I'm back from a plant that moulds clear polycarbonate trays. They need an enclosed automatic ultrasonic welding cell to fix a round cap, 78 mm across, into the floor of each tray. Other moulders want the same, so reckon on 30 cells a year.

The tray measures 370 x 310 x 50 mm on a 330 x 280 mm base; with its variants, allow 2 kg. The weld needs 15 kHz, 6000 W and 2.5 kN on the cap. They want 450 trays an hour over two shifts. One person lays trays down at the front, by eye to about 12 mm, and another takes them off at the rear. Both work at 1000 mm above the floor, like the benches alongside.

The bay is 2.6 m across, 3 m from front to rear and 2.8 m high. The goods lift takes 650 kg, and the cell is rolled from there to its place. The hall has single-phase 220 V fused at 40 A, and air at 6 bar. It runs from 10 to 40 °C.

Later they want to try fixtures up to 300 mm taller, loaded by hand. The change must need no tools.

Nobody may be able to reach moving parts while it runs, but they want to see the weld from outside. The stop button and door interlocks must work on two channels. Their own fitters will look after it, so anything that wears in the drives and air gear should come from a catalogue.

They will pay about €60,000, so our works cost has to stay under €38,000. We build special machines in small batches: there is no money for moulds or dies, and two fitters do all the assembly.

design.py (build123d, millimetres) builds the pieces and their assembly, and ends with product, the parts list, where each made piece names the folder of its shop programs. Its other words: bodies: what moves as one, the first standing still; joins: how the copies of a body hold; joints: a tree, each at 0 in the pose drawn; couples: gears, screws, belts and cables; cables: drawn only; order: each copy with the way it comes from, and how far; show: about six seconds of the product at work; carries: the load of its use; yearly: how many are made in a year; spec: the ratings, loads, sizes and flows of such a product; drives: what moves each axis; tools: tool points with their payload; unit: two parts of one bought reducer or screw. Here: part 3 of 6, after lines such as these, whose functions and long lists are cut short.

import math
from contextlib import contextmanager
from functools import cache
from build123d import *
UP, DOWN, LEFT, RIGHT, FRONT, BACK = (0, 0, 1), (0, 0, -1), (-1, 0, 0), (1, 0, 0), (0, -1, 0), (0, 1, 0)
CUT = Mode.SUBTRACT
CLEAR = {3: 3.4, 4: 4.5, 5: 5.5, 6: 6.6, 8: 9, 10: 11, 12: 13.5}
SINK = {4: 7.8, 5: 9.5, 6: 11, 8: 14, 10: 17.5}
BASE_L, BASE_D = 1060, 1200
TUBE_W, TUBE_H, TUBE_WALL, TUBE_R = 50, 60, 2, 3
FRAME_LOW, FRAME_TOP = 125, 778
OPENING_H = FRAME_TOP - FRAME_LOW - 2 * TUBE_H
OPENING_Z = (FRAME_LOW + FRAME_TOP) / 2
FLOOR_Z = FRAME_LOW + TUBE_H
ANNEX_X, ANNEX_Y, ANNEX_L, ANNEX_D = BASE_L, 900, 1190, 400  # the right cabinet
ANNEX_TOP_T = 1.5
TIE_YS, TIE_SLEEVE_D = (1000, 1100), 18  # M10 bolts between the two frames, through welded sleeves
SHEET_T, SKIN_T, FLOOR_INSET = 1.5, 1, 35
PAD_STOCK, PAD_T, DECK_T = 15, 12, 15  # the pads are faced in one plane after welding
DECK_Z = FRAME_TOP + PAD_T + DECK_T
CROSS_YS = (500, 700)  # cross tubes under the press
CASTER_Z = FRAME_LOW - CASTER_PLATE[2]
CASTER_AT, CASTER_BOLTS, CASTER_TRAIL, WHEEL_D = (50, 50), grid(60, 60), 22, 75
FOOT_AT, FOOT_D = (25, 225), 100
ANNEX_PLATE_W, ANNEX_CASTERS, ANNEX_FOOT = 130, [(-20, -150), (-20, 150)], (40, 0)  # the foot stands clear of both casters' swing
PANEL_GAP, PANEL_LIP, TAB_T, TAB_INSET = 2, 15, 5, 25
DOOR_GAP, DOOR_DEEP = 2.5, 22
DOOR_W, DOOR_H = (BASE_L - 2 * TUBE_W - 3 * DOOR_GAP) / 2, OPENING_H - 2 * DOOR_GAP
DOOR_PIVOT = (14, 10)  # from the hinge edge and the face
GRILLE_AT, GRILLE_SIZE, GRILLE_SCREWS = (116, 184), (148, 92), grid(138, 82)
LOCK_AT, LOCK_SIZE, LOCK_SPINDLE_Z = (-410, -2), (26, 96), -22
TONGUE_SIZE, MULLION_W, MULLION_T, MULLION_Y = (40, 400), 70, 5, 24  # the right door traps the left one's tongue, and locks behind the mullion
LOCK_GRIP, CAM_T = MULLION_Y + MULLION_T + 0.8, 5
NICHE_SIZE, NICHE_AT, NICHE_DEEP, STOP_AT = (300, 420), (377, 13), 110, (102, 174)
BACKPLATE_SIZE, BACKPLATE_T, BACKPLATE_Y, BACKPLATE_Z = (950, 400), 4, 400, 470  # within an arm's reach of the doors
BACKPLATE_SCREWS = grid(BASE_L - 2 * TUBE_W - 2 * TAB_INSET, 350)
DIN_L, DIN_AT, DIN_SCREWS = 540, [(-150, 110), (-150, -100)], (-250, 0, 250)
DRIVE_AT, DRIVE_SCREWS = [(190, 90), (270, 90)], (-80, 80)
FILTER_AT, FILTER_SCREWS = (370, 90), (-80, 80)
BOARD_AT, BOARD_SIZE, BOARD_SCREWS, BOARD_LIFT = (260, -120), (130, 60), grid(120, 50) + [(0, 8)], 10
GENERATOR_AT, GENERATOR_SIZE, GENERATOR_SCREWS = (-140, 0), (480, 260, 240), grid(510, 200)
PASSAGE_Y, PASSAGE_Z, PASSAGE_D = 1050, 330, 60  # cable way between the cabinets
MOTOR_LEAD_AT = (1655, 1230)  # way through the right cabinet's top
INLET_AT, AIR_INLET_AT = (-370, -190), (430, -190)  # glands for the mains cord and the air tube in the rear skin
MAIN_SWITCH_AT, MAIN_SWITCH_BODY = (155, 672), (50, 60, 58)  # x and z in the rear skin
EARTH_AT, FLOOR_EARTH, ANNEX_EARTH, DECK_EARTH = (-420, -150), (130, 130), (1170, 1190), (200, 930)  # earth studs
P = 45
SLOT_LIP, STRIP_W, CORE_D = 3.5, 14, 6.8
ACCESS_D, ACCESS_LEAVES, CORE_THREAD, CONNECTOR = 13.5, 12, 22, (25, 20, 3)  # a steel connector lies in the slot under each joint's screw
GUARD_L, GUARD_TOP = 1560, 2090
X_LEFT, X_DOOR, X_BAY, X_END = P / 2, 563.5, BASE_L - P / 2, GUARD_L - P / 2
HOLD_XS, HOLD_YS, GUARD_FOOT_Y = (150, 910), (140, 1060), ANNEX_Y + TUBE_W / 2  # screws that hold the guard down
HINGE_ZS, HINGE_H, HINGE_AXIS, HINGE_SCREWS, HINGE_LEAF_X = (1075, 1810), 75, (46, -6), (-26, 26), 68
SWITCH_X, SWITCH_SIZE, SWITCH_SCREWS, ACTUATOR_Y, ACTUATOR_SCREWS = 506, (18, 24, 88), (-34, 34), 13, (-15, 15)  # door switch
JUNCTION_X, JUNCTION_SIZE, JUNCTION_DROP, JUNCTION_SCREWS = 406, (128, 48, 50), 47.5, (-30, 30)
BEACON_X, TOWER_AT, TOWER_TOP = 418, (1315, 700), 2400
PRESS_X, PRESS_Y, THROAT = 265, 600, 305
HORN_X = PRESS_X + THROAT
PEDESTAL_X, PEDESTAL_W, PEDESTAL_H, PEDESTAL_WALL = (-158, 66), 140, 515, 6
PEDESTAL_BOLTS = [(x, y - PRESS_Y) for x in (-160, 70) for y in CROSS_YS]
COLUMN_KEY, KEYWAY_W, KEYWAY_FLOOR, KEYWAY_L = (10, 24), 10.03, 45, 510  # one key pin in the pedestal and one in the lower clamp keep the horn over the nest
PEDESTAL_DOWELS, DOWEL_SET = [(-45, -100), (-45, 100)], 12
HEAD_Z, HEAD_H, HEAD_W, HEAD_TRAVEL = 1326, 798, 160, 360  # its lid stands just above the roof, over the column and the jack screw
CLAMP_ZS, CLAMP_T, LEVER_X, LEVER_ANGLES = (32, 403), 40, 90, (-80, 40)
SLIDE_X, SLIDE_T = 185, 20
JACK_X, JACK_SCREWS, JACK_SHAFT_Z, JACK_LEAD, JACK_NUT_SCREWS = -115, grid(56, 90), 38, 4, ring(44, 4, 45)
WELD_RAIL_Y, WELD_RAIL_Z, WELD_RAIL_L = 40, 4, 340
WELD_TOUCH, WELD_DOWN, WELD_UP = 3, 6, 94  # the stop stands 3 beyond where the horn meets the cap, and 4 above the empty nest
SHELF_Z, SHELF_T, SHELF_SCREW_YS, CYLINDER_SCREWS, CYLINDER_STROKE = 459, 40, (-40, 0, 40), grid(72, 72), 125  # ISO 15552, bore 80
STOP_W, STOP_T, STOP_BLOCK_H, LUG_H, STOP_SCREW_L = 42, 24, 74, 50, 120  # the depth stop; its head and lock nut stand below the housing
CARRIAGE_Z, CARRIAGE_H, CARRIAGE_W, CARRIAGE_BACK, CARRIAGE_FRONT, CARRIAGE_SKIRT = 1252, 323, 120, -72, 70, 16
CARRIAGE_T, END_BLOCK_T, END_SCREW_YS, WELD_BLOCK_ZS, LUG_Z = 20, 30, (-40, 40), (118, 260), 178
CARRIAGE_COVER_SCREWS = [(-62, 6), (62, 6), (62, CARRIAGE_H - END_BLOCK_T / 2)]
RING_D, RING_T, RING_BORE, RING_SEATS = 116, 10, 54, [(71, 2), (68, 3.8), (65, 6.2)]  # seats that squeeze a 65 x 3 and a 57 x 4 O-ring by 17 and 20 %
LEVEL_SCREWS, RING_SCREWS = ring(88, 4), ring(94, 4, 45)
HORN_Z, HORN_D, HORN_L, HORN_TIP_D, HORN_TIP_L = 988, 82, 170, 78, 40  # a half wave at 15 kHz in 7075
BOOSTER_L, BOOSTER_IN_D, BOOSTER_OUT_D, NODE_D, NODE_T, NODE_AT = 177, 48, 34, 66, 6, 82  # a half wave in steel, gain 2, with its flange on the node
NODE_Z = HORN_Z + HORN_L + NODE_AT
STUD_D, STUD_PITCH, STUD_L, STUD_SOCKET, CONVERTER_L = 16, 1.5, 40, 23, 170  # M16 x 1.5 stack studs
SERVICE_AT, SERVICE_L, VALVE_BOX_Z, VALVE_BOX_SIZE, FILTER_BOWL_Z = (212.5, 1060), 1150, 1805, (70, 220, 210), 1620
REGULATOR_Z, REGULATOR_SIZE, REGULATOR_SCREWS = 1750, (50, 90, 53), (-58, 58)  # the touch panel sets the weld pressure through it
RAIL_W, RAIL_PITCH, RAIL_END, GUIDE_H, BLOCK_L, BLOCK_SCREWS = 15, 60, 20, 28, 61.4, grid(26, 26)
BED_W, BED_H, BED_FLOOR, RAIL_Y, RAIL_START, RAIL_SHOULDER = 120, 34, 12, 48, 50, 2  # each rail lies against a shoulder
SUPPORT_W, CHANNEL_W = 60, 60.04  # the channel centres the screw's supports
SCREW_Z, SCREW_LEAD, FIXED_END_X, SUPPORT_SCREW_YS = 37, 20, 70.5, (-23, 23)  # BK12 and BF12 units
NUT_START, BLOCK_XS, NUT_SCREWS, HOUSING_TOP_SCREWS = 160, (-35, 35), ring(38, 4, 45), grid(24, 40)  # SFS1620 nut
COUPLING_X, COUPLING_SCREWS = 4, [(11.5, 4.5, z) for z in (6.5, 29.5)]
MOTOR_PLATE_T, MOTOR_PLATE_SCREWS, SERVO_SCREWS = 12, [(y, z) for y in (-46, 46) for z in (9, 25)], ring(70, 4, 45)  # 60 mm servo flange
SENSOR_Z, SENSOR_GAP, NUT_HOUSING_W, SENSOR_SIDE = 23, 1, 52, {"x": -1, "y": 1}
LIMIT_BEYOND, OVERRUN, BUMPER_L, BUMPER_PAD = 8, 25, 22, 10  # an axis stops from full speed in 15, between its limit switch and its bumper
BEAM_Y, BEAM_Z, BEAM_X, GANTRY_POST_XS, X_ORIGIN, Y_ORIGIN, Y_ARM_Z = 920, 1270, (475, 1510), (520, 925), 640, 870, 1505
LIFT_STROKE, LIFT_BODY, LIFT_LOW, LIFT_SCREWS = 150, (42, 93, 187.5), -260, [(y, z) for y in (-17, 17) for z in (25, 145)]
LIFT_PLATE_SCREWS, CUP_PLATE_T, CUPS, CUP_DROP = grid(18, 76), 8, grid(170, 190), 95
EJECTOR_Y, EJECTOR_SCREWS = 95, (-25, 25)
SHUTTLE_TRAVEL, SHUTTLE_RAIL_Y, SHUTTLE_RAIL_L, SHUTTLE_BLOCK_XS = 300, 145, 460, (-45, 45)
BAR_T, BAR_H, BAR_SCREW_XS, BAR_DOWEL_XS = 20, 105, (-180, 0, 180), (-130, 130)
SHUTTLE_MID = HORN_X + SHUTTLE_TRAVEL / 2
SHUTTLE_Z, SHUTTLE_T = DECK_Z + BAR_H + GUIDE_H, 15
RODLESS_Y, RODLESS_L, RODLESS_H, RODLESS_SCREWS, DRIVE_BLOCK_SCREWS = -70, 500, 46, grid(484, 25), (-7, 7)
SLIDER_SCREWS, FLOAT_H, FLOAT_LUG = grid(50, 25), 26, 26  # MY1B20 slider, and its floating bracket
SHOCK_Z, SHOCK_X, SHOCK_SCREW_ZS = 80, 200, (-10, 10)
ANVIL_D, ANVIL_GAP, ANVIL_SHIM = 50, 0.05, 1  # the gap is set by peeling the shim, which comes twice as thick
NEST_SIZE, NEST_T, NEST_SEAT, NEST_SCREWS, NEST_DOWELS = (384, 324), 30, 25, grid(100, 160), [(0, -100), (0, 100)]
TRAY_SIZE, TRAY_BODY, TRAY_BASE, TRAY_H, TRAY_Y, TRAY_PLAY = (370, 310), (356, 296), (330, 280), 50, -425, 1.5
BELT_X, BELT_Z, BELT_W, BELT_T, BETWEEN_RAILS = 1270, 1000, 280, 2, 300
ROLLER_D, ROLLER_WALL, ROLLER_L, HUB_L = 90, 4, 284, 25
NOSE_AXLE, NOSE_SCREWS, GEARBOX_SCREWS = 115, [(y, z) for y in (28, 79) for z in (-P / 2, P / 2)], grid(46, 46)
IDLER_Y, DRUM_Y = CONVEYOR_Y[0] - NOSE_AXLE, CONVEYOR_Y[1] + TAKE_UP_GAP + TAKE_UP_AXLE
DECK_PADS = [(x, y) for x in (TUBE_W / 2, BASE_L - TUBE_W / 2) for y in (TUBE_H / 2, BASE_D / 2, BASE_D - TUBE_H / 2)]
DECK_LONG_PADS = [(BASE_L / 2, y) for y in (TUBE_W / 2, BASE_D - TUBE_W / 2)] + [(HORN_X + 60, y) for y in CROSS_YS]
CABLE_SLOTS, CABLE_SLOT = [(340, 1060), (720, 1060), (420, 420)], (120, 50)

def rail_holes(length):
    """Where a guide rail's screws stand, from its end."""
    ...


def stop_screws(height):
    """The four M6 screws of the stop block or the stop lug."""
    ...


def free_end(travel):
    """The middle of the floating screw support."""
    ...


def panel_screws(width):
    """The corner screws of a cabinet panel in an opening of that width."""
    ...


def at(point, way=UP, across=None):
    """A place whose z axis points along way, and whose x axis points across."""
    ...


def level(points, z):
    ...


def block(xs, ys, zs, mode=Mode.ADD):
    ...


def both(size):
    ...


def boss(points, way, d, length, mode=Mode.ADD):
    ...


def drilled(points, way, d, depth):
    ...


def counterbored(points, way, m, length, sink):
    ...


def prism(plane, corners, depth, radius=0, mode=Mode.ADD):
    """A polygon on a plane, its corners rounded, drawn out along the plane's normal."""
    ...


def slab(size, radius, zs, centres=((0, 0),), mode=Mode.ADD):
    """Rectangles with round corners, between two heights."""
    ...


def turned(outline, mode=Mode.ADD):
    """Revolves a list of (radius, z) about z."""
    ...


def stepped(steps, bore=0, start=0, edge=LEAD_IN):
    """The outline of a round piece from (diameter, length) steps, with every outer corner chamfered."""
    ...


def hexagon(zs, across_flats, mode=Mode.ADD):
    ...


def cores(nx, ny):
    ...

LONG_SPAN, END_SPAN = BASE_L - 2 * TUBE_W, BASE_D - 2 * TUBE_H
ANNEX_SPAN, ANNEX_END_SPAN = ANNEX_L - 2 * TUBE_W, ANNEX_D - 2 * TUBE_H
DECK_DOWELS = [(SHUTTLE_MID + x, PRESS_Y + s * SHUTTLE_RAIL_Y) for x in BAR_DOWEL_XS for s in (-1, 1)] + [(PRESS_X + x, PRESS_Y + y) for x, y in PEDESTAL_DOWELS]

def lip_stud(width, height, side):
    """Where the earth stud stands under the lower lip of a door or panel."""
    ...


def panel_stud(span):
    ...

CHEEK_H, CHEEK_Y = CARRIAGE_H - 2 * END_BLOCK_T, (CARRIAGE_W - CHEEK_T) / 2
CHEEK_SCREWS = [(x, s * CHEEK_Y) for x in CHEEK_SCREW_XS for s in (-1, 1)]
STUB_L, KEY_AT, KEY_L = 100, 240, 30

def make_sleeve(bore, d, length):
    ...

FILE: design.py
def make_servo_drive():
    with BuildPart() as part:
        block(both(40), both(172), (0, 4))
        block(both(40), both(144), (4, 150))
        for k in range(4):
            block((-20 + 3.5 * k + 1, -20 + 3.5 * k + 3), both(144), (10, 110), CUT)
        for y, size in ((45, 26), (5, 30), (-45, 40)):
            block((0, 14), (y - size / 2, y + size / 2), (150, 165))
        drilled([(0, y, 4) for y in DRIVE_SCREWS], UP, CLEAR[4], 4)
    return part.part


def make_mains_filter():
    with BuildPart() as part:
        block(both(60), both(176), (0, 4))
        slab((60, 140), 4, (4, 60))
        drilled([(0, y, 4) for y in FILTER_SCREWS], UP, CLEAR[4], 4)
    return part.part


def make_board_spacer():
    with BuildPart() as part:
        hexagon((0, BOARD_LIFT), 5.5)
        boss([(0, 0, 0)], DOWN, 3, 6)
        drilled([(0, 0, BOARD_LIFT)], UP, 3, 7)
    return part.part


def make_generator():
    length, depth, height = GENERATOR_SIZE
    with BuildPart() as part:
        block(both(length + 56), both(depth - 20), (0, 2))
        slab((length, depth), 6, (0, height))
        block((-200, -60), (-depth / 2, 2 - depth / 2), (130, 200), CUT)
        boss([(x, -depth / 2, 165) for x in (0, 50, 100)], FRONT, 22, 10)
        drilled([(x, depth / 2, 120) for x in (-130, 130)], BACK, 115, 6)
        boss([(length / 2, y, 140) for y in (20, 50, 80)], RIGHT, 22, 18)
        drilled(level(GENERATOR_SCREWS, 2), UP, CLEAR[6], 2)
    return part.part


def hinge_leaf(side, x):
    """Its origin is the hinge's axis; the leaf lies against y = 6."""
    block((side * 5.5, side * 37), (2, 6), both(HINGE_H))
    drilled([(x - HINGE_AXIS[0], 2, z) for z in HINGE_SCREWS], FRONT, CLEAR[5], 4)


def make_hinge_post_leaf():
    with BuildPart() as part:
        hinge_leaf(-1, X_LEFT)
        for zs in ((-HINGE_H / 2, -15), (15, HINGE_H / 2)):
            boss([(0, 0, zs[0])], UP, 10, zs[1] - zs[0])
            block((-6, 0), (2, 5), zs)
        Cylinder(2.5, HINGE_H)
    return part.part


def make_hinge_door_leaf():
    with BuildPart() as part:
        hinge_leaf(1, HINGE_LEAF_X)
        Cylinder(5, 29.9)
        block((0, 6), (2, 5), both(29.9))
        drilled([(0, 0, 15)], UP, 5.08, 30)
    return part.part


def make_door_switch():
    """Its back lies on y = 0."""
    width, depth, height = SWITCH_SIZE
    with BuildPart() as part:
        block(both(width), (-depth, 0), both(height))
        drilled([(0, 0, z) for z in SWITCH_SCREWS], BACK, 5, 11)
    return part.part


def make_switch_actuator():
    """Its side lies on x = 0; it stops 0.5 short of the switch."""
    with BuildPart() as part:
        block((-SWITCH_SIZE[0], 0), (-7, P - SWITCH_SIZE[1] - 0.5 - ACTUATOR_Y), both(50))
        drilled([(0, 0, z) for z in ACTUATOR_SCREWS], RIGHT, 4, 12)
    return part.part


def make_junction_box():
    """It hangs by its lug; its origin is midway between the lug's screws."""
    with BuildPart() as part:
        slab(JUNCTION_SIZE[:2], 4, (0, JUNCTION_SIZE[2]), [(0, -JUNCTION_DROP)])
        block(both(90), (-JUNCTION_DROP, 10), (0, 3))
        drilled([(x, 0, 3) for x in JUNCTION_SCREWS], UP, CLEAR[5], 3)
    return part.part


def make_beacon_base():
    with BuildPart() as part:
        turned([(0, -10), (4, -10), (4, 0), (30, 0), (30, 6), (22, 9), (22, 20), (28, 62), (28, 118), (0, 118)])
    return part.part


TOWER_TIERS = TOWER_TOP - GUARD_TOP - 3 * 55


def make_tower_pole():
    with BuildPart() as part:
        turned([(0, -10), (4, -10), (4, 0), (22, 0), (22, 6), (8, 10), (8, TOWER_TIERS - 72), (25, TOWER_TIERS - 66), (25, TOWER_TIERS - 58), (0, TOWER_TIERS - 58)])
    return part.part


def make_tower_body():
    return make_sleeve(0, 54, 58)


def make_lamp_tier():
    return make_sleeve(0, 55, 49)


def make_lamp_ring():
    return make_sleeve(0, 56, 6)


def make_guide_rail(length):
    half = [(RAIL_W / 2, 0), (RAIL_W / 2, 5), (5.5, 7), (5.5, 10), (RAIL_W / 2, 12), (RAIL_W / 2, 15)]
    with BuildPart() as part:
        prism(Plane.YZ, half + [(-y, z) for y, z in half[::-1]], length)
        holes = [(x, 0, 15) for x in rail_holes(length)]
        drilled(holes, UP, 4.5, 15)
        drilled(holes, UP, 7.5, 5.3)
    return part.part


def make_guide_block():
    half = [(7.54, 0), (7.54, 5.02), (5.54, 7.02), (5.54, 9.98), (7.54, 11.98), (7.54, 15.04)]
    with BuildPart() as part:
        block(both(39.4), both(34), (4.3, GUIDE_H))
        block(both(BLOCK_L), both(33), (4.3, GUIDE_H - 1.5))
        prism(Plane.YZ.offset(-BLOCK_L / 2), half + [(-y, z) for y, z in half[::-1]], BLOCK_L, mode=CUT)
        drilled(level(BLOCK_SCREWS, GUIDE_H), UP, 4, 6)
    return part.part


def make_ball_screw(travel):
    """Along z from the bed's motor end: coupling seat, lock nut thread, journal, screw, tail journal."""
    with BuildPart() as part:
        turned(stepped([(10, 17), (12, 47), (16, free_end(travel) - 103), (10, 23)], start=24, edge=0.4))
    return part.part


def make_ball_nut():
    with BuildPart() as part:
        boss([(20, 0, 0)], RIGHT, 48, 10)
        block((20, 30), both(48), both(40), Mode.INTERSECT)
        boss([(20, 0, 0)], LEFT, 28, 47)
        drilled([(30, 0, 0)], RIGHT, 16.08, 57)
        drilled([(30, y, z) for y, z in NUT_SCREWS], RIGHT, CLEAR[5], 10)
    return part.part


def screw_support(length, d):
    """BK12 or BF12: 25 from its base to the axis."""
    with BuildPart() as part:
        block(both(length), both(SUPPORT_W), (-25, 7.5))
        block(both(length), both(34), (0, 18))
        drilled([(length / 2, 0, 0)], RIGHT, d + 0.06, length)
        boss([(3 - length / 2, 0, 0)], RIGHT, d + 6.06, length - 6, CUT)
        drilled([(0, y, 7.5) for y in SUPPORT_SCREW_YS], UP, CLEAR[6], 32.5)
        drilled([(0, y, 7.5) for y in SUPPORT_SCREW_YS], UP, SINK[6], 1.5)
    return part.part


def support_rings(length, bore, d, overall):
    with BuildPart() as part:
        boss([(-overall / 2, 0, 0)], RIGHT, d, overall)
        boss([(3.02 - length / 2, 0, 0)], RIGHT, d + 6, length - 6.04)
        drilled([(overall / 2, 0, 0)], RIGHT, bore, overall)
    return part.part


def make_fixed_support():
    return screw_support(25, 19)


def make_fixed_support_rings():
    return support_rings(25, 12, 19, 35)


def make_floating_support():
    return screw_support(20, 15)


def make_floating_support_ring():
    return support_rings(20, 10, 15, 16)


def make_coupling():
    with BuildPart() as part:
        turned(stepped([(32, 13), (26, 2), (32, 6), (26, 2), (32, 13)], bore=10))
        drilled([(0, 0, 0)], DOWN, 14, 17)
        for x, y, z in COUPLING_SCREWS:
            block((0, 16), both(1), (z - 7.5, z + 7.5), CUT)
            drilled([(x, y, z)], BACK, 3, 16)
            drilled([(x, y, z)], BACK, CLEAR[3], y)
            boss([(x, y, z)], BACK, 6, 12, CUT)
    return part.part


def make_servo_stator():
    """Its flange is on z = 0, and its shaft points along z."""
    with BuildPart() as part:
        slab((60, 60), 4, (-8, 0))
        prism(Plane.XY.offset(-8), [(x * a, y * b) for x, y, order in ((1, 1, 1), (-1, 1, -1), (-1, -1, 1), (1, -1, -1)) for a, b in ((30, 11), (11, 30))[::order]], -80)
        boss([(0, 0, -88)], DOWN, 56, 28)
        boss([(0, 0, 0)], UP, 50, 3)
        for z in (-78, -108):
            block((30 - 3, 40), both(18), (z, z + 16))
        drilled([(0, 0, 3)], UP, 14.06, 100)
        boss([(0, 0, -80)], UP, 32.6, 60, CUT)
        drilled(level(SERVO_SCREWS, 0), UP, CLEAR[5], 8)
    return part.part


def make_servo_rotor():
    with BuildPart() as part:
        turned(stepped([(14, 16.05), (32, 59.9), (14, 50.05)], start=-96, edge=0.3))
    return part.part


def make_bumper():
    """It straddles the ball screw, whose axis is its x axis; a urethane pad stands out on each leg."""
    with BuildPart() as part:
        block(both(BUMPER_L), both(SUPPORT_W), (BED_FLOOR - SCREW_Z, 22))
        block((0, BUMPER_L / 2 + BUMPER_PAD), both(NUT_HOUSING_W), both(16))
        block(both(2 * BUMPER_L), both(30), (BED_FLOOR - SCREW_Z, 15), CUT)
        counterbored([(0, y, 22) for y in SUPPORT_SCREW_YS], UP, 6, 22 + SCREW_Z - BED_FLOOR, 16)
    return part.part


def make_proximity_switch():
    with BuildPart() as part:
        boss([(0, 0, 0)], DOWN, 8, (BED_W - NUT_HOUSING_W) / 2 - SENSOR_GAP)
        hexagon((0, 4), 13)
        boss([(0, 0, 4)], UP, 8, 10)
    return part.part


def make_photo_switch():
    with BuildPart() as part:
        boss([(0, 0, 0)], DOWN, 12, 19)
        hexagon((0, 4), 17)
        boss([(0, 0, 4)], UP, 12, 24)
    return part.part


def make_lift_body():
    thick, wide, high = LIFT_BODY
    with BuildPart() as part:
        slab((thick, wide), 3, (0, high))
        drilled([(0, y, high) for y in both(64)], UP, 16.06, high)
        drilled([(0, 0, 0)], DOWN, 12.06, 12)
        boss([(0, 0, 12)], UP, 25.06, LIFT_STROKE + 14, CUT)
        holes = [(-thick / 2, y, z) for y, z in LIFT_SCREWS]
        counterbored(holes, LEFT, 6, thick, 8)
        for y in (-6, 6):
            block((-thick / 2, 4 - thick / 2), (y - 2, y + 2), (0, high), CUT)
    return part.part


def make_lift_rods():
    with BuildPart() as part:
        slab((30, 91), 2, (-16, -6))
        boss([(0, y, -6) for y in both(64)], UP, 16, 225)
        boss([(0, 0, -6)], UP, 12, LIFT_STROKE + 18)
        boss([(0, 0, LIFT_STROKE + 12)], UP, 25, 14)
        drilled(level(LIFT_PLATE_SCREWS, -16), DOWN, 6, 10)
    return part.part


def make_cup_holder():
    """Its collar lies on the cup plate; the sprung stem carries the cup below."""
    with BuildPart() as part:
        hexagon((0, 6), 17)
        turned([(0, 30), (4, 30), (4, 6), (6, 6), (6, -34), (4, -34), (4, -75), (6, -75), (6, -85), (0, -85)])
    return part.part


def make_suction_cup():
    low = -CUP_PLATE_T - CUP_DROP
    with BuildPart() as part:
        turned([(0, -85), (7, -85), (7, -91), (12, -94), (8, -97), (15, low), (13.5, low), (5, -97), (0, -97)])
    return part.part


def make_ejector():
    with BuildPart() as part:
        slab((76, 30), 3, (0, 24))
        boss([(x, 15, 12) for x in (-15, 15)], BACK, 12, 14)
        drilled([(x, 0, 24) for x in EJECTOR_SCREWS], UP, CLEAR[4], 24)
    return part.part


def make_rodless_body():
    with BuildPart() as part:
        block(both(RODLESS_L), both(37), (0, 32))
        for s in (-1, 1):
            block(both(RODLESS_L - 40), (s * 15.5, s * 18.5), (22, 26), CUT)
        drilled(level(RODLESS_SCREWS, 32), UP, CLEAR[4], 32)
    return part.part


def make_rodless_slider():
    with BuildPart() as part:
        block(both(100), both(45), (22.04, RODLESS_H))
        block(both(100), both(37.08), (25.96, 32.04), CUT)
        block(both(100), both(31.08), (22, 26), CUT)
        drilled(level(SLIDER_SCREWS, RODLESS_H), UP, 5, 10)
    return part.part


def make_floating_bracket():
    """Its two jaws drive the lug along x, and leave it free across and upward."""
    with BuildPart() as part:
        slab((64, 40), 3, (0, 4))
        block(both(FLOAT_LUG + 8), both(40), (4, FLOAT_H - 4))
        block(both(FLOAT_LUG + 0.1), both(40), (4, FLOAT_H), CUT)
        drilled(level(SLIDER_SCREWS, 4), UP, CLEAR[5], 4)
    return part.part


def make_floating_lug():
    with BuildPart() as part:
        block(both(FLOAT_LUG), both(24), (6, FLOAT_H))
        drilled([(x, 0, FLOAT_H) for x in DRIVE_BLOCK_SCREWS], UP, 5, 16)
    return part.part


def make_shock_absorber():
    with BuildPart() as part:
        boss([(0, 0, 0)], DOWN, 12, SHOCK_X + 10 - SHUTTLE_TRAVEL / 2 - 20)
        hexagon((0, 5), 17)
        boss([(0, 0, 5)], UP, 12, 12)
    return part.part


CYLINDER_L, CELL_H, ROD_JOINT_H = 128 + CYLINDER_STROKE, 40, 44
ROD_END = CARRIAGE_Z + CARRIAGE_H + CELL_H + ROD_JOINT_H - (HEAD_Z + SHELF_Z + SHELF_T / 2)


def make_weld_cylinder():
    with BuildPart() as part:
        slab((95, 95), 10, (0, 44))
        slab((89, 89), 16, (44, CYLINDER_L - 44))
        slab((95, 95), 10, (CYLINDER_L - 44, CYLINDER_L))
        boss([(0, 0, 0)], DOWN, 45, 34)
        drilled([(0, 0, -34)], DOWN, 25.06, 80)
        boss([(0, 0, 44)], UP, 80.06, CYLINDER_L - 88, CUT)
        drilled(level(CYLINDER_SCREWS, 0), DOWN, 10, 17)
        boss([(0, 47.5, z) for z in (22, CYLINDER_L - 22)], BACK, 18, 27)
    return part.part


def make_weld_piston():
    """The cylinder's own end stops the upstroke; the depth stop ends the downstroke."""
    with BuildPart() as part:
        turned(stepped([(20, 40), (25, 24 + CYLINDER_STROKE - WELD_UP - ROD_END), (80, 40)], start=ROD_END - 20))
    return part.part


def make_load_cell():
    with BuildPart() as part:
        turned(stepped([(16, 22), (50, CELL_H)], start=-22))
        drilled([(0, 0, CELL_H)], UP, 20, 22)
    return part.part


def make_floating_joint():
    """It keeps side loads off the rod and the load cell; the sliding ball seat inside it is left out."""
    with BuildPart() as part:
        turned(stepped([(20, 20), (48, 30), (36, ROD_JOINT_H - 30)], start=-20))
        drilled([(0, 0, ROD_JOINT_H)], UP, 20, 22)
    return part.part


def make_converter():
    with BuildPart() as part:
        turned(stepped([(BOOSTER_IN_D, 45), (70, CONVERTER_L - 45), (18, 14)], edge=1))
        drilled([(0, 0, 0)], DOWN, STUD_D, STUD_SOCKET)
    return part.part


def make_clamp_lever():
    """Its shoulder bears on z = 0, and its handle points along x."""
    with BuildPart() as part:
        turned([(0, -110), (6, -110), (6, 0), (11, 0), (11, 12), (16, 14), (16, 36), (12, 42), (0, 42)])
        with BuildSketch(Plane((8, 0, 28), x_dir=BACK, z_dir=RIGHT)):
            RectangleRounded(21, 18, 5)
        with BuildSketch(Plane((135, 0, 54), x_dir=BACK, z_dir=RIGHT)):
            RectangleRounded(15, 11, 4)
        loft()
    return part.part


def make_jack_gearbox():
    with BuildPart() as part:
        slab((76, 110), 5, (0, 10))
        slab((70, 70), 6, (10, 64))
        boss([(0, 35, JACK_SHAFT_Z)], BACK, 36, 25)
        drilled([(0, 0, 64)], UP, 20.06, 54)
        boss([(0, 0, 14)], UP, 44.1, 10, CUT)
        drilled([(0, 60, JACK_SHAFT_Z)], BACK, 12.06, 49)
        boss([(0, 11.5, JACK_SHAFT_Z)], BACK, 26.1, 10, CUT)
        drilled(level(JACK_SCREWS, 10), UP, CLEAR[6], 10)
    return part.part

JACK_STOP = HEAD_Z + CLAMP_ZS[1] + CLAMP_T / 2 + HEAD_TRAVEL - DECK_Z - PEDESTAL_H


def make_jack_screw():
    """The collar on its top stops the nut."""
    with BuildPart() as part:
        turned(stepped([(20, 3), (44, 9.95), (20, JACK_STOP - 23.97), (30, 8)], start=11.02))
    return part.part


def make_jack_shaft():
    with BuildPart() as part:
        turned(stepped([(26, 9.95), (12, 92.5)], start=11.52))
    return part.part


def make_jack_nut():
    with BuildPart() as part:
        turned(stepped([(58, 12), (32, CLAMP_T)], bore=20.08, start=-12))
        drilled(level(JACK_NUT_SCREWS, 0), UP, 6, 12)
    return part.part


def make_handwheel():
    with BuildPart() as part:
        turned(stepped([(32, 22)], bore=12))
        with Locations((0, 0, 24)):
            Torus(55, 7.5)
        for turn in (0, 120, 240):
            with Locations(Location((0, 0, 20), turn) * Pos(32, 0, 0)):
                Box(44, 14, 6)
        boss([(55, 0, 28)], UP, 18, 50)
        drilled([(0, 16, 9)], BACK, 6, 11)
    return part.part


def make_panel_control(d, height):
    """A knob or gauge with an M16 x 1.5 neck."""
    with BuildPart() as part:
        turned(stepped([(13, 26), (16, 14), (d, height)], start=-40, edge=1))
    return part.part


def make_valve_box():
    deep, wide, high = VALVE_BOX_SIZE
    with BuildPart() as part:
        slab((wide, high), 8, (0, deep))
        slab((wide - 60, 70), 4, (deep, deep + 2), [(0, -55)])
        block((-P, 0), both(high + 50), (0, 4))
        drilled([(-P / 2, y, 4) for y in both(high + 26)], UP, CLEAR[6], 4)
    return part.part


def make_filter_regulator():
    with BuildPart() as part:
        block(both(70), (-15, 45), (0, 4))
        block(both(30), both(30), (4, 20))
        block(both(56), (-28, 20), (20, 76))
        boss([(0, -28, 48)], FRONT, 50, 100)
        boss([(0, -128, 48)], FRONT, 14, 18)
        boss([(0, 20, 48)], BACK, 36, 22)
        boss([(0, -4, 76)], UP, 40, 14)
        drilled([(x, 35, 4) for x in both(P)], UP, CLEAR[6], 4)
    return part.part


def make_weld_regulator():
    width, height, depth = REGULATOR_SIZE
    with BuildPart() as part:
        slab((30, height + 46), 3, (0, 3))
        slab((width, height), 4, (3, depth))
        drilled([(0, y, 3) for y in REGULATOR_SCREWS], UP, CLEAR[6], 3)
    return part.part


def make_belt():
    length = DRUM_Y - IDLER_Y
    with BuildPart() as part:
        with BuildSketch(Plane.YZ):
            SlotCenterToCenter(length, ROLLER_D + 2 * BELT_T)
            SlotCenterToCenter(length, ROLLER_D, mode=CUT)
        extrude(amount=BELT_W / 2, both=True)
    return part.part


def make_gearmotor():
    """Its flange is on z = 0; the motor stands along y."""
    with BuildPart() as part:
        slab((80, 90), 10, (0, 70), [(0, 5)])
        boss([(0, 50, 38)], BACK, 76, 130)
        drilled([(0, 0, 70)], UP, 25.06, 70)
        boss([(0, 0, 25)], UP, 56.1, 20, CUT)
        drilled(level(GEARBOX_SCREWS, 70), UP, CLEAR[6], 70)
    return part.part


def make_gearmotor_sleeve():
    with BuildPart() as part:
        turned(stepped([(25, 23.02), (56, 19.96), (25, 23)], bore=15, start=2))
        block((0, 9.8), both(5.02), (0, 90), CUT)
    return part.part


def make_drum_key():
    with BuildPart() as part:
        with BuildSketch(Plane.YZ.offset(4.5)):
            SlotOverall(KEY_L, 5, rotation=90)
        extrude(amount=5)
    return part.part


def make_work_tray():
    """The customer's clear moulding, with the round cap that is welded into its floor."""
    with BuildPart() as part:
        slab(TRAY_BASE, 12, (0, 6))
        slab(TRAY_BODY, 12, (6, TRAY_H))
        for z in (16, 32, TRAY_H - 3):
            slab(TRAY_SIZE, 16, (z, z + 3))
        for rib, places in (((2, TRAY_SIZE[1]), [(62 * k, 0, 8) for k in range(-2, 3)]), ((TRAY_SIZE[0], 2), [(0, 52 * k, 8) for k in range(-2, 3)])):
            with Locations(*places):
                Box(*rib, TRAY_H - 8, align=(Align.CENTER, Align.CENTER, Align.MIN))
        slab([v - 5 for v in TRAY_BODY], 10, (9, TRAY_H), mode=CUT)
        slab([v - 5 for v in TRAY_BASE], 10, (3, 9), mode=CUT)
        slab((250, 130), 24, (3, 44))
        slab((245, 125), 22, (3, 44), mode=CUT)
        boss([(0, 0, 3)], UP, HORN_TIP_D, 4)
    return part.part


# Where every copy stands, on which body, and in which order it is fitted

PLACES, BODIES, JOINS, ORDER = {}, {"frame": []}, [], []
STEPS, BODY, DATUM = [ORDER], ["frame"], [Location()]


@contextmanager
def on(body=None, datum=Location()):
    """What is fitted inside belongs to that body, and is placed from that datum."""
    BODY.append(body or BODY[-1])
    DATUM.append(DATUM[-1] * datum)
    yield
    BODY.pop()
    DATUM.pop()


def spot(point):
    return [round(v, 3) for v in (DATUM[-1] * Pos(*point)).position]


def heading(way):
    return [round(a - b, 3) for a, b in zip(spot(way), spot((0, 0, 0)))]


def step(names, way, travel, then=(), **how):
    """then: further straight moves on the way out, each a vector."""
    route = {"path": [heading(move) for move in (moved((0, 0, 0), way, travel), *then)]} if then else {"from": heading(way), "travel": travel}
    STEPS[-1].append({"put": names, **route, **how})
    return names


@contextmanager
def aside(name, way, travel):
    """What is fitted inside is built as a group, which then comes from that way."""
    STEPS.append([])
    yield
    STEPS[-2].append({"group": name, "steps": STEPS.pop()})
    step(["@" + name], way, travel)


def place(piece, *places, body=None):
    copies, names = PLACES.setdefault(piece, []), []
    for where in places:
        copies.append(DATUM[-1] * (where if isinstance(where, Location) else Pos(*where)))
        names.append(f"{piece}-{len(copies)}")
    BODIES.setdefault(body or BODY[-1], []).extend(names)
    return names


def put(piece, places, way, travel=60, body=None, then=()):
    return step(place(piece, *places, body=body), way, travel, then)


def one(piece, where, way, travel=60, body=None):
    return put(piece, [where], way, travel, body)[0]


def join(how, names, *others):
    JOINS.extend([name, other, how] for name in ([names] if isinstance(names, str) else names) for other in others)


def screws(m, length, points, way, kind="Cap screw", travel=0, then=()):
    return put(f"{kind} M{m}x{length}", [at(p, way) for p in points], way, travel or length + 5, then=then)


def under_deck(m, points):
    """Screws that go up through the deck, before it is laid on its frame."""
    screws(m, 30, level(points, DECK_Z - DECK_T), DOWN)


def buttons(m, length, points, way):
    return screws(m, length, points, way, "Button screw")


def nuts(m, points, way, travel=25, then=()):
    return put(f"Nut M{m}", [at(p, way) for p in points], way, travel, then=then)


def earth_stud(point, way, t, sheet):
    """Clinched flush in the sheet's far face at that point; its ring terminal goes under the washer."""
    join("press", one("Earth stud", at(point, way), against(way), 20), sheet)
    one("Washer M5", at(moved(point, way, t), way), way, 20)
    nuts(5, [moved(point, way, t + 1)], way)


def slide_in(piece, points, face, end, reach):
    """Into a slot from that end of the profile, which lies at reach along it; the farthest goes first."""
    along = lambda p: sum(a * b for a, b in zip(p, end))
    for depth in sorted({along(p) for p in points}):
        put(piece, [at(p, face, end) for p in points if along(p) == depth], end, reach - depth + 20)


def slot_nuts(m, *where):
    slide_in(f"Slot nut M{m}", *where)


def connectors(*where):
    slide_in("Slot connector", *where)


def moved(point, way, distance):
    return tuple(p + distance * w for p, w in zip(point, way))


def against(way):
    return tuple(-w for w in way)


def along_x(x, y, z):
    return at((x, y, z), RIGHT, BACK)


def along_y(x, y, z):
    return at((x, y, z), BACK, LEFT)


def core_screws(ends, way, reach=P, then=(), length=25):
    """Screws whose heads bear on the connectors in a slot, into the tapped cores of the profiles that end there."""
    return screws(8, length, [moved(p, way, SLOT_LIP + CONNECTOR[2]) for p in ends], way, travel=reach + length, then=then)


def strips(length, starts, face, along):
    """starts: where each strip begins, with the profile that it snaps into."""
    names = put(f"Slot strip {length:g}", [at(p, face, along) for p, _ in starts], face, 15)
    for name, (_, host) in zip(names, starts):
        join("snap", name, host)


def welded_frame(x, y, length, depth, long_tubes, end_tubes, floor):
    """Posts: front left, front right, rear left, rear right. Tubes: low ones first, front before rear, left before right."""
    xs, ys = (x + TUBE_W / 2, x + length - TUBE_W / 2), (y + TUBE_W / 2, y + depth - TUBE_W / 2)
    corners = [(a, b, FRAME_LOW) for b in (y + TUBE_H / 2, y + depth - TUBE_H / 2) for a in xs]
    low, high = FRAME_LOW + TUBE_H / 2, FRAME_TOP - TUBE_H / 2
    long_at = [along_x(x + TUBE_W, b, z) for z in (low, high) for b in ys]
    end_at = [along_y(a, y + TUBE_H, z) for z in (low, high) for a in xs]
    posts, longs, ends = [one("Frame post", corners[0], UP)], [one(long_tubes[0], long_at[0], RIGHT)], []
    posts.append(one("Frame post", corners[1], RIGHT))
    ends += [one(end_tubes[k], end_at[k], BACK) for k in (0, 1)]
    posts += put("Frame post", corners[2:], BACK)
    longs.append(one(long_tubes[1], long_at[1], BACK, 80))
    join("weld", one(floor, (x + length / 2, y + depth / 2, FLOOR_Z), UP, 620), *longs, *ends)
    longs += [one(long_tubes[k], long_at[k], UP, 80) for k in (2, 3)]
    ends += [one(end_tubes[k], end_at[k], UP, 80) for k in (2, 3)]
    for k in range(4):
        join("weld", longs[k], *posts[2 * (k % 2):][:2])
        join("weld", ends[k], *posts[k % 2::2])
    return posts, longs, ends


def tabs(datum, points, behind, left_post, right_post):
    with on(datum=datum):
        for side, post in ((-1, left_post), (1, right_post)):
            join("weld", put("Panel tab", [at((x, y, -behind), UP, (-side, 0, 0)) for x, y in points if x * side > 0], (-side, 0, 0), 20), post)


def tie_sleeves(x, tubes, way):
    for z, host in zip((FRAME_LOW + TUBE_H / 2, FRAME_TOP - TUBE_H / 2), tubes):
        join("weld", put("Tie sleeve", [along_x(x, y, z) for y in TIE_YS], way), host)


def skin(piece, datum, *frame):
    with on(datum=datum):
        join("weld", one(piece, (0, 0, -TUBE_R - SKIN_T), UP, 20), *frame)


LEFT_FACE = at((0, BASE_D / 2, OPENING_Z), LEFT, FRONT)
ANNEX_MID = (ANNEX_X + ANNEX_L / 2, ANNEX_Y + ANNEX_D / 2)
ANNEX_FRONT = at((ANNEX_MID[0], ANNEX_Y, OPENING_Z), FRONT, RIGHT)
ANNEX_REAR = at((ANNEX_MID[0], ANNEX_Y + ANNEX_D, OPENING_Z), BACK, LEFT)
REAR_FACE = at((BASE_L / 2, BASE_D, OPENING_Z), BACK, LEFT)
BACKPLATE = at((BASE_L / 2, BACKPLATE_Y, BACKPLATE_Z), FRONT, RIGHT)
DOOR_XS = (TUBE_W + DOOR_GAP + DOOR_W / 2, BASE_L - TUBE_W - DOOR_GAP - DOOR_W / 2)
PIVOT_XS = (TUBE_W + DOOR_GAP + DOOR_PIVOT[0], BASE_L - TUBE_W - DOOR_GAP - DOOR_PIVOT[0])


def fit_running_gear(casters, feet):
    """casters: (x, y, the way that the wheel trails). The feet carry the machine, and lift the wheels just clear of the floor."""
    for x, y, trail in casters:
        with on(datum=Location((x, y, CASTER_Z), trail)):
            step(place("Caster fork", (0, 0, 0)) + place("Caster wheel", at((CASTER_TRAIL, 0, 3 + WHEEL_D / 2 - CASTER_Z), BACK)), DOWN, 30)
            for s in (-1, 1):
                screws(8, 12, [(x, y, -3) for x, y in CASTER_BOLTS if y * s > 0], DOWN, travel=14, then=[(0, 30 * s, 0), (0, 0, -150)])
    nuts(16, level(feet, CASTER_Z), DOWN)
    for foot in level(feet, 0):
        step(place("Levelling foot", foot) + place("Foot pad", foot), DOWN, 70)


def fit_cabinets():
    """Both frames are MIG welded, their skins stitch welded, and then powder coated."""
    posts, longs, ends = welded_frame(0, 0, BASE_L, BASE_D, ["Door sill tube", "Long tube", "Door head tube", "Long tube"], ["Left foot tube", "Right foot tube", "Left top tube", "Right top tube"], "Main floor")
    join("weld", one("Door mullion", at((BASE_L / 2, MULLION_Y + MULLION_T, OPENING_Z), FRONT, RIGHT), FRONT), longs[0], longs[2])
    tie_sleeves(BASE_L - TUBE_W, ends[1::2], RIGHT)
    cross = put("Cross tube", [along_x(TUBE_W, y, FRAME_TOP - TUBE_H / 2) for y in CROSS_YS], UP, 80)
    join("weld", cross, *ends[2:])
    for name, host in zip(put("Deck pad", level(DECK_PADS, FRAME_TOP), UP), (posts[0], ends[2], posts[2], posts[1], ends[3], posts[3])):
        join("weld", name, host)
    for name, host in zip(put("Deck pad", [Location((x, y, FRAME_TOP), 90) for x, y in DECK_LONG_PADS], UP), longs[2:] + cross):
        join("weld", name, host)
    for name, host in zip(put("Press pad", [Location((PRESS_X + x, PRESS_Y + y, FRAME_TOP), 90) for x, y in PEDESTAL_BOLTS], UP), cross * 2):
        join("weld", name, host)
    corners = [(0, 0, 1, 1), (BASE_L, 0, -1, 1), (0, BASE_D, 1, -1), (BASE_L, BASE_D, -1, -1)]
    plates = put("Caster plate", [at((x, y, (CASTER_Z + FRAME_LOW) / 2), (0, 0, i * j), (i, 0, 0)) for x, y, i, j in corners], DOWN)
    for k, name in enumerate(plates):
        join("weld", name, ends[k % 2], longs[k // 2])
    tabs(LEFT_FACE, panel_screws(END_SPAN), SHEET_T, posts[2], posts[0])
    with on(datum=BACKPLATE):
        for way, side, top in ((UP, RIGHT, ends[2]), (DOWN, LEFT, ends[3])):
            join("weld", one("Backplate bar", at((side[0] * BACKPLATE_SCREWS[0][0], 0, -TAB_T / 2), way, side), side, 30), top, "Main floor-1")
    skin("Rear skin", REAR_FACE, longs[1], longs[3], posts[2], posts[3])
    skin("Right skin", at((BASE_L, BASE_D / 2, OPENING_Z), RIGHT, BACK), ends[1], ends[3], posts[1], posts[3])
    with aside("right cabinet", RIGHT, 100):
        posts, longs, ends = welded_frame(ANNEX_X, ANNEX_Y, ANNEX_L, ANNEX_D, ["Annex long tube"] * 4, ["Annex tie tube", "Annex foot tube", "Annex tie tube", "Annex end tube"], "Annex floor")
        tie_sleeves(ANNEX_X, ends[::2], LEFT)
        plate_at = (ANNEX_X + ANNEX_L - ANNEX_PLATE_W / 2, ANNEX_MID[1])
        join("weld", one("Annex caster plate", (*plate_at, CASTER_Z), DOWN), ends[1], *longs[:2])
        tabs(ANNEX_FRONT, panel_screws(ANNEX_SPAN), SHEET_T, posts[0], posts[1])
        tabs(ANNEX_REAR, panel_screws(ANNEX_SPAN), SHEET_T, posts[3], posts[2])
        skin("Annex inner skin", at((ANNEX_X, ANNEX_MID[1], OPENING_Z), LEFT, FRONT), ends[0], ends[2], posts[0], posts[2])
        skin("Annex end skin", at((ANNEX_X + ANNEX_L, ANNEX_MID[1], OPENING_Z), RIGHT, BACK), ends[1], ends[3], posts[1], posts[3])
        top = one("Annex top", (*ANNEX_MID, FRAME_TOP), UP)
        join("weld", top, *longs[2:], *ends[2:], one("Deck pad", Location((X_END, GUARD_FOOT_Y, FRAME_TOP + ANNEX_TOP_T), 90), UP))
    for z, out in ((FRAME_LOW + TUBE_H / 2, []), (FRAME_TOP - TUBE_H / 2, [(0, 500, 0)])):
        screws(10, 110, [(BASE_L - TUBE_W, y, z) for y in TIE_YS], LEFT, travel=200)
        nuts(10, [(BASE_L + TUBE_W, y, z) for y in TIE_YS], RIGHT, 60, [(0, 0, -100)] + out)
    fit_running_gear([(x + i * CASTER_AT[0], y + j * CASTER_AT[1], trail) for (x, y, i, j), trail in zip(corners, (180, 180, 0, 0))] + [(plate_at[0] + x, plate_at[1] + y, 0) for x, y in ANNEX_CASTERS],
                     [(x + i * FOOT_AT[0], y + j * FOOT_AT[1]) for x, y, i, j in corners] + [(plate_at[0] + ANNEX_FOOT[0], plate_at[1] + ANNEX_FOOT[1])])


DIN_DEVICES = [("Main breaker", 0, -215), ("Contactor", 0, -165), ("Contactor", 0, -105), ("Power supply", 0, -35), ("PLC", 0, 95), ("Analogue module", 0, 200), ("Safety relay", 0, 245),
               ("Terminal strip", 1, -130), ("Belt controller", 1, 60), ("Branch breaker", 1, 130), ("Branch breaker", 1, 180), ("Load cell amplifier", 1, 235)]


def din_place(piece, index=0):
    _, row, x = [d for d in DIN_DEVICES if d[0] == piece][index]
    return (DIN_AT[row][0] + x, DIN_AT[row][1])


def fit_electrics():
    earth_stud((*FLOOR_EARTH, FLOOR_Z), UP, SKIN_T, "Main floor-1")
    earth_stud((*ANNEX_EARTH, FLOOR_Z), UP, SKIN_T, "Annex floor-1")
    for way, wall in ((LEFT, "Right skin-1"), (RIGHT, "Annex inner skin-1")):
        join("snap", one("Snap bush", at((BASE_L + way[0] * (TUBE_R + SKIN_T), PASSAGE_Y, PASSAGE_Z), way), way, 80), wall)
    with on(datum=REAR_FACE):
        one("Mains gland", (*INLET_AT, -TUBE_R), UP)
        one("Gland nut", at((*INLET_AT, -TUBE_R - SKIN_T), DOWN), DOWN, 20)
        one("Small gland", (*AIR_INLET_AT, -TUBE_R), UP)
        put("Small gland nut", [at((*AIR_INLET_AT, -TUBE_R - SKIN_T), DOWN)], DOWN, 120, then=[(0, 700, 0)])
    one("Small gland", (*MOTOR_LEAD_AT, FRAME_TOP + ANNEX_TOP_T), UP)
    put("Small gland nut", [at((*MOTOR_LEAD_AT, FRAME_TOP), DOWN)], DOWN, 100, then=[(0, 400, 0)])
    with on(datum=BACKPLATE):
        with aside("backplate", BACK, 560):
            one("Backplate", (0, 0, 0), UP)
            with on(datum=Pos(0, 0, BACKPLATE_T)):
                rails = put("DIN rail", level(DIN_AT, 0), UP)
                buttons(4, 6, [(x + s, y, 1) for x, y in DIN_AT for s in DIN_SCREWS], UP)
                for piece, row, x in DIN_DEVICES:
                    join("snap", one(piece, (DIN_AT[row][0] + x, DIN_AT[row][1], 0), UP, 20), rails[row])
                put("Servo drive", level(DRIVE_AT, 0), UP)
                one("Mains filter", (*FILTER_AT, 0), UP)
                buttons(4, 8, [(x, y + s, 4) for x, y in DRIVE_AT for s in DRIVE_SCREWS] + [(FILTER_AT[0], FILTER_AT[1] + s, 4) for s in FILTER_SCREWS], UP)
                posts = [(BOARD_AT[0] + x, BOARD_AT[1] + y) for x, y in BOARD_SCREWS]
                put("Board spacer", level(posts, 0), UP, 15)
                one("Sensor board", (*BOARD_AT, BOARD_LIFT), UP)
                buttons(3, 6, level(posts, BOARD_LIFT + 1.6), UP)
                buttons(5, 16, [(*EARTH_AT, -BACKPLATE_T)], DOWN)
                nuts(5, [(*EARTH_AT, 0)], UP)
        buttons(5, 10, level(BACKPLATE_SCREWS, BACKPLATE_T), UP)
    with on(datum=at((MAIN_SWITCH_AT[0], BASE_D - TUBE_R, MAIN_SWITCH_AT[1]), BACK, LEFT)):
        one("Main switch handle", (0, 0, 0), UP)
        one("Main switch", (0, 0, -SKIN_T), DOWN, 200)
    with on(datum=ANNEX_FRONT):
        with aside("niche panel", UP, 200):
            panel = one("Annex front panel", (0, 0, 0), UP)
            join("weld", panel, one("Niche", at((*NICHE_AT, -SHEET_T - NICHE_DEEP), DOWN, LEFT), DOWN))
            earth_stud(panel_stud(ANNEX_SPAN), BACK, SHEET_T, panel)
            with on(datum=Pos(NICHE_AT[0] + STOP_AT[0], NICHE_AT[1] + STOP_AT[1], -NICHE_DEEP)):
                step(place("Stop button base", (0, 0, 0)) + place("Stop button head", (0, 0, 0)), UP, 170)
                one("Stop button nut", at((0, 0, -SHEET_T), DOWN), DOWN, 50)
        buttons(5, 8, level(panel_screws(ANNEX_SPAN), 0), UP)
    with on(datum=Location((ANNEX_MID[0] + GENERATOR_AT[0], ANNEX_MID[1] + GENERATOR_AT[1], FLOOR_Z + SKIN_T), 180)):
        one("Generator", (0, 0, 0), FRONT, 400)
        screws(6, 12, level(GENERATOR_SCREWS, 2), UP)
        nuts(6, level(GENERATOR_SCREWS, -SKIN_T), DOWN)


def fit_doors():
    """Each turns on two pivot screws, which stand in clinch nuts and reach into the frame's tubes."""
    for z, way in ((FLOOR_Z, UP), (FLOOR_Z + OPENING_H, DOWN)):
        put("Door washer", [at((x, DOOR_PIVOT[1], z), way) for x in PIVOT_XS], way, 10)
    for name, x, side in zip(("Left door", "Right door"), DOOR_XS, (-1, 1)):
        with on(name.lower(), at((x, 0, OPENING_Z), FRONT, RIGHT)):
            pivots = [((side * (DOOR_W / 2 - DOOR_PIVOT[0]), s * (DOOR_H / 2 - SHEET_T), -DOOR_PIVOT[1]), (0, -s, 0)) for s in (-1, 1)]
            with aside(name.lower(), UP, 60):
                door = one(name, (0, 0, 0), UP)
                if side < 0:
                    join("weld", one("Door tongue", ((DOOR_W + DOOR_GAP) / 2, 0, -DOOR_DEEP - SHEET_T), DOWN), door)
                earth_stud(lip_stud(DOOR_W, DOOR_H, side), BACK, SHEET_T, door)
                for point, way in pivots:
                    join("press", one("Clinch nut M6", at(point, way), way, 10), door)
                if side < 0:
                    with on(datum=Pos(GRILLE_AT[0] - DOOR_W / 2, GRILLE_AT[1], 0)):
                        one("Door grille", (0, 0, 0), UP)
                        put("Tapping screw 2.9x9.5", level(GRILLE_SCREWS, 4), UP, 15)
                else:
                    with on(datum=Pos(LOCK_AT[0] + DOOR_W / 2, LOCK_AT[1], 0)):
                        join("snap", step(place("Lock body", (0, 0, 0)) + place("Lock spindle", (0, LOCK_SPINDLE_Z, 0), body="lock"), UP, 40)[0], door)
            for point, way in pivots:
                screws(6, 12, [moved(point, way, 4)], way, "Hexagon screw", then=[(0, 0, -100), (-side * 80, 0, 0), (0, 700, 0)])
            if side > 0:
                with on("lock", Pos(LOCK_AT[0] + DOOR_W / 2, LOCK_AT[1] + LOCK_SPINDLE_Z, -LOCK_GRIP - CAM_T)):
                    put("Lock cam", [(0, 0, 0)], DOWN, 60, then=[(0, 500, 0)])
                    screws(5, 8, [(0, 0, 0)], DOWN, "Button screw", 60, [(0, 500, 0)])


GANTRY_FEET = [(post + x, BEAM_Y + y) for post in GANTRY_POST_XS for x, y in cores(2, 2)]


def fit_deck():
    """All that is screwed from below goes on at the bench."""
    with aside("deck", UP, 60):
        deck = one("Deck", (0, 0, DECK_Z), UP)
        join("snap", put("Deck grommet", level(CABLE_SLOTS, DECK_Z), UP, 30), deck)
        join("press", put("Dowel", level(DECK_DOWELS, DECK_Z - DOWEL_SET), UP, 20), deck)
        screws(6, 12, [(*DECK_EARTH, DECK_Z - DECK_T)], DOWN)
        one("Anvil shim", (HORN_X, PRESS_Y, DECK_Z), UP)
        one("Anvil", (HORN_X, PRESS_Y, DECK_Z + ANVIL_SHIM), UP)
        under_deck(10, [(HORN_X, PRESS_Y)])
        for s, bar in ((1, "Rear rail bar"), (-1, "Front rail bar")):
            one(bar, (SHUTTLE_MID, PRESS_Y + s * SHUTTLE_RAIL_Y, DECK_Z), UP)
            under_deck(8, [(SHUTTLE_MID + x, PRESS_Y + s * SHUTTLE_RAIL_Y) for x in BAR_SCREW_XS])
        put("Gantry post", [(x, BEAM_Y, DECK_Z) for x in GANTRY_POST_XS], UP)
        one("Service post", (*SERVICE_AT, DECK_Z), UP)
        under_deck(8, GANTRY_FEET + [(SERVICE_AT[0] + x, SERVICE_AT[1] + y) for x, y in cores(1, 2)])
    screws(8, 16, level(DECK_PADS + DECK_LONG_PADS, DECK_Z - 8.5), UP, travel=30)


def guide_rails(length, datums):
    """Each datum: the rail's start, with x along it and z away from its seat."""
    for datum in datums:
        with on(datum=datum):
            one(f"Guide rail {length}", (0, 0, 0), UP, 30)
            screws(4, 16, [(x, 0, 9.7) for x in rail_holes(length)], UP, travel=28)


def guide_blocks(body, xs, rail_y, z, end):
    """They slide on from the rails' end at x = end."""
    for x in sorted(xs, key=lambda v: -abs(end - v)):
        put("Guide block", [(x, s * rail_y, z) for s in (-1, 1)], (math.copysign(1, end - x), 0, 0), abs(end - x) + 40, body)


def block_screws(xs, rail_y, z, length):
    screws(4, length, [(centre + x, s * rail_y + y, z + length - 4.5) for centre in xs for s in (-1, 1) for x, y in BLOCK_SCREWS], UP, travel=length + 12)


def fit_shuttle():
    with on(datum=Pos(SHUTTLE_MID, PRESS_Y, DECK_Z)):
        nest_x = HORN_X - SHUTTLE_MID
        step(place("Rodless body", (0, RODLESS_Y, 0)) + place("Rodless slider", (nest_x, RODLESS_Y, 0), body="shuttle"), UP, 150)
        screws(4, 45, [(x, RODLESS_Y + y, 32) for x, y in RODLESS_SCREWS], UP)
        put("Shock bracket", [(s * SHOCK_X, BAR_T / 2 - SHUTTLE_RAIL_Y, SHOCK_Z) for s in (-1, 1)], UP)
        screws(6, 30, [(s * SHOCK_X, -BAR_T / 2 - SHUTTLE_RAIL_Y, SHOCK_Z + z) for s in (-1, 1) for z in SHOCK_SCREW_ZS], FRONT)
        guide_rails(SHUTTLE_RAIL_L, [Pos(-SHUTTLE_RAIL_L / 2, s * SHUTTLE_RAIL_Y, BAR_H) for s in (-1, 1)])
        guide_blocks("shuttle", [nest_x + x for x in SHUTTLE_BLOCK_XS], SHUTTLE_RAIL_Y, BAR_H, SHUTTLE_RAIL_L / 2)
    with on("shuttle", Pos(HORN_X, PRESS_Y, SHUTTLE_Z)):
        with on(datum=Pos(0, RODLESS_Y, DECK_Z + RODLESS_H - SHUTTLE_Z)):
            step(place("Floating bracket", (0, 0, 0)) + place("Floating lug", (0, 0, 0)), UP, 100)
            screws(5, 12, level(SLIDER_SCREWS, 4), UP)
            one("Drive block", (0, 0, FLOAT_H), UP, 100)
        for way in (LEFT, RIGHT):
            one("Shock absorber", at((way[0] * (SHOCK_X + 10) - nest_x, RODLESS_Y, DECK_Z + SHOCK_Z - SHUTTLE_Z), way), way, 45, "frame")
        table = one("Shuttle plate", (0, 0, 0), UP)
        block_screws(SHUTTLE_BLOCK_XS, SHUTTLE_RAIL_Y, 0, 12)
        screws(5, 80, [(x, RODLESS_Y, SHUTTLE_T - 9.5) for x in DRIVE_BLOCK_SCREWS], UP, travel=95)
        join("press", put("Dowel", level(NEST_DOWELS, 3), UP, 20), table)
        nest = one("Nest", (0, 0, SHUTTLE_T), UP)
        screws(10, 25, level(NEST_SCREWS, SHUTTLE_T + NEST_SEAT - 13), UP, travel=50)
        join("rests", one("Work tray", (0, 0, SHUTTLE_T + NEST_SEAT), UP), nest)


def fit_carriage():
    """In the head's datum: the carriage on its guides, the cylinder above it and the acoustic stack below. Its screws are fitted with threadlocker."""
    with on(datum=at((SLIDE_X + SLIDE_T, 0, 0), RIGHT, UP)):
        guide_rails(WELD_RAIL_L, [Pos(WELD_RAIL_Z, s * WELD_RAIL_Y, 0) for s in (-1, 1)])
        block_xs = [CARRIAGE_Z - HEAD_Z + z for z in WELD_BLOCK_ZS]
        guide_blocks("carriage", block_xs, WELD_RAIL_Y, 0, 0)
        with on("carriage", at((CARRIAGE_Z - HEAD_Z, 0, THROAT - SLIDE_X - SLIDE_T), RIGHT, UP)):
            with aside("carriage", RIGHT, 60):
                one("Carriage back", (CARRIAGE_BACK, 0, 0), UP)
                one("Stop lug", (CARRIAGE_BACK, 0, LUG_Z), LEFT)
                screws(6, 25, [(CARRIAGE_BACK + CARRIAGE_T - 6.5, y, LUG_Z + z) for y, z in stop_screws(LUG_H)], RIGHT, travel=35)
                one("Stack seat", (0, 0, 0), RIGHT)
                one("Thrust block", (0, 0, CARRIAGE_H - END_BLOCK_T), RIGHT)
                screws(10, 35, [(CARRIAGE_BACK, y, z) for y in END_SCREW_YS for z in (END_BLOCK_T / 2, CARRIAGE_H - END_BLOCK_T / 2)], LEFT)
                one("Load cell", (0, 0, CARRIAGE_H), UP, 30)
                one("Floating joint", (0, 0, CARRIAGE_H + CELL_H), UP, 30)
        with on("carriage"):
            block_screws(block_xs, WELD_RAIL_Y, GUIDE_H, 20)
    with on("carriage", Pos(THROAT, 0, CARRIAGE_Z - HEAD_Z)):
        for s in (-1, 1):
            one("Carriage cheek", (0, s * CHEEK_Y, END_BLOCK_T), (0, s, 0), 40)
        for z, way in ((0, DOWN), (CARRIAGE_H, UP)):
            screws(6, 45, level(CHEEK_SCREWS, z), way)
    one("Cylinder shelf", (THROAT, 0, SHELF_Z), RIGHT)
    screws(10, 40, [(SLIDE_X, y, SHELF_Z) for y in SHELF_SCREW_YS], LEFT)
    with on(datum=Pos(THROAT, 0, SHELF_Z + SHELF_T / 2)):
        one("Rod lock nut", (0, 0, ROD_END), RIGHT, 90, "carriage")
        step(place("Weld cylinder", (0, 0, 0)) + place("Weld piston", (0, 0, 0), body="carriage"), UP, 230)
        screws(10, 55, level(CYLINDER_SCREWS, -SHELF_T), DOWN)
    with on("carriage", Pos(THROAT, 0, -HEAD_Z)):
        booster_z = HORN_Z + HORN_L
        flange_z, cushion = NODE_Z - RING_T, (NODE_T / 2 + RING_SEATS[-1][1]) / 2
        with aside("stack", DOWN, 280):
            one("Booster", (0, 0, booster_z), UP)
            one("Node rim ring", (0, 0, NODE_Z), DOWN, 100)
            for way in (DOWN, UP):
                one("Node face ring", (0, 0, NODE_Z + way[2] * cushion), way, 100)
            one("Levelling flange", (0, 0, flange_z), DOWN, 100)
            one("Clamp ring", (0, 0, NODE_Z), UP, 100)
            screws(6, 12, level(RING_SCREWS, flange_z + 6.5), DOWN, travel=30)
            one("Stack stud", (0, 0, booster_z + BOOSTER_L + STUD_L / 2), UP, 30)
            one("Converter", (0, 0, booster_z + BOOSTER_L), UP, 30)
        screws(8, 25, level(LEVEL_SCREWS, NODE_Z), DOWN, travel=45)
        one("Stack stud", at((0, 0, booster_z - STUD_L / 2), DOWN), DOWN, 30)
        one("Horn", (0, 0, HORN_Z), DOWN, 30)
        for s, cover in ((-1, "Carriage cover"), (1, "Carriage side")):
            one(cover, (0, 0, CARRIAGE_Z), (0, s, 0), 140)
            buttons(4, 8, [(x, s * (CARRIAGE_W / 2 + SHEET_T), CARRIAGE_Z + z) for x, z in CARRIAGE_COVER_SCREWS], (0, s, 0))


def column_key(z):
    return one("Column key", at((0, KEYWAY_FLOOR + 0.3, z), BACK), BACK, 40)
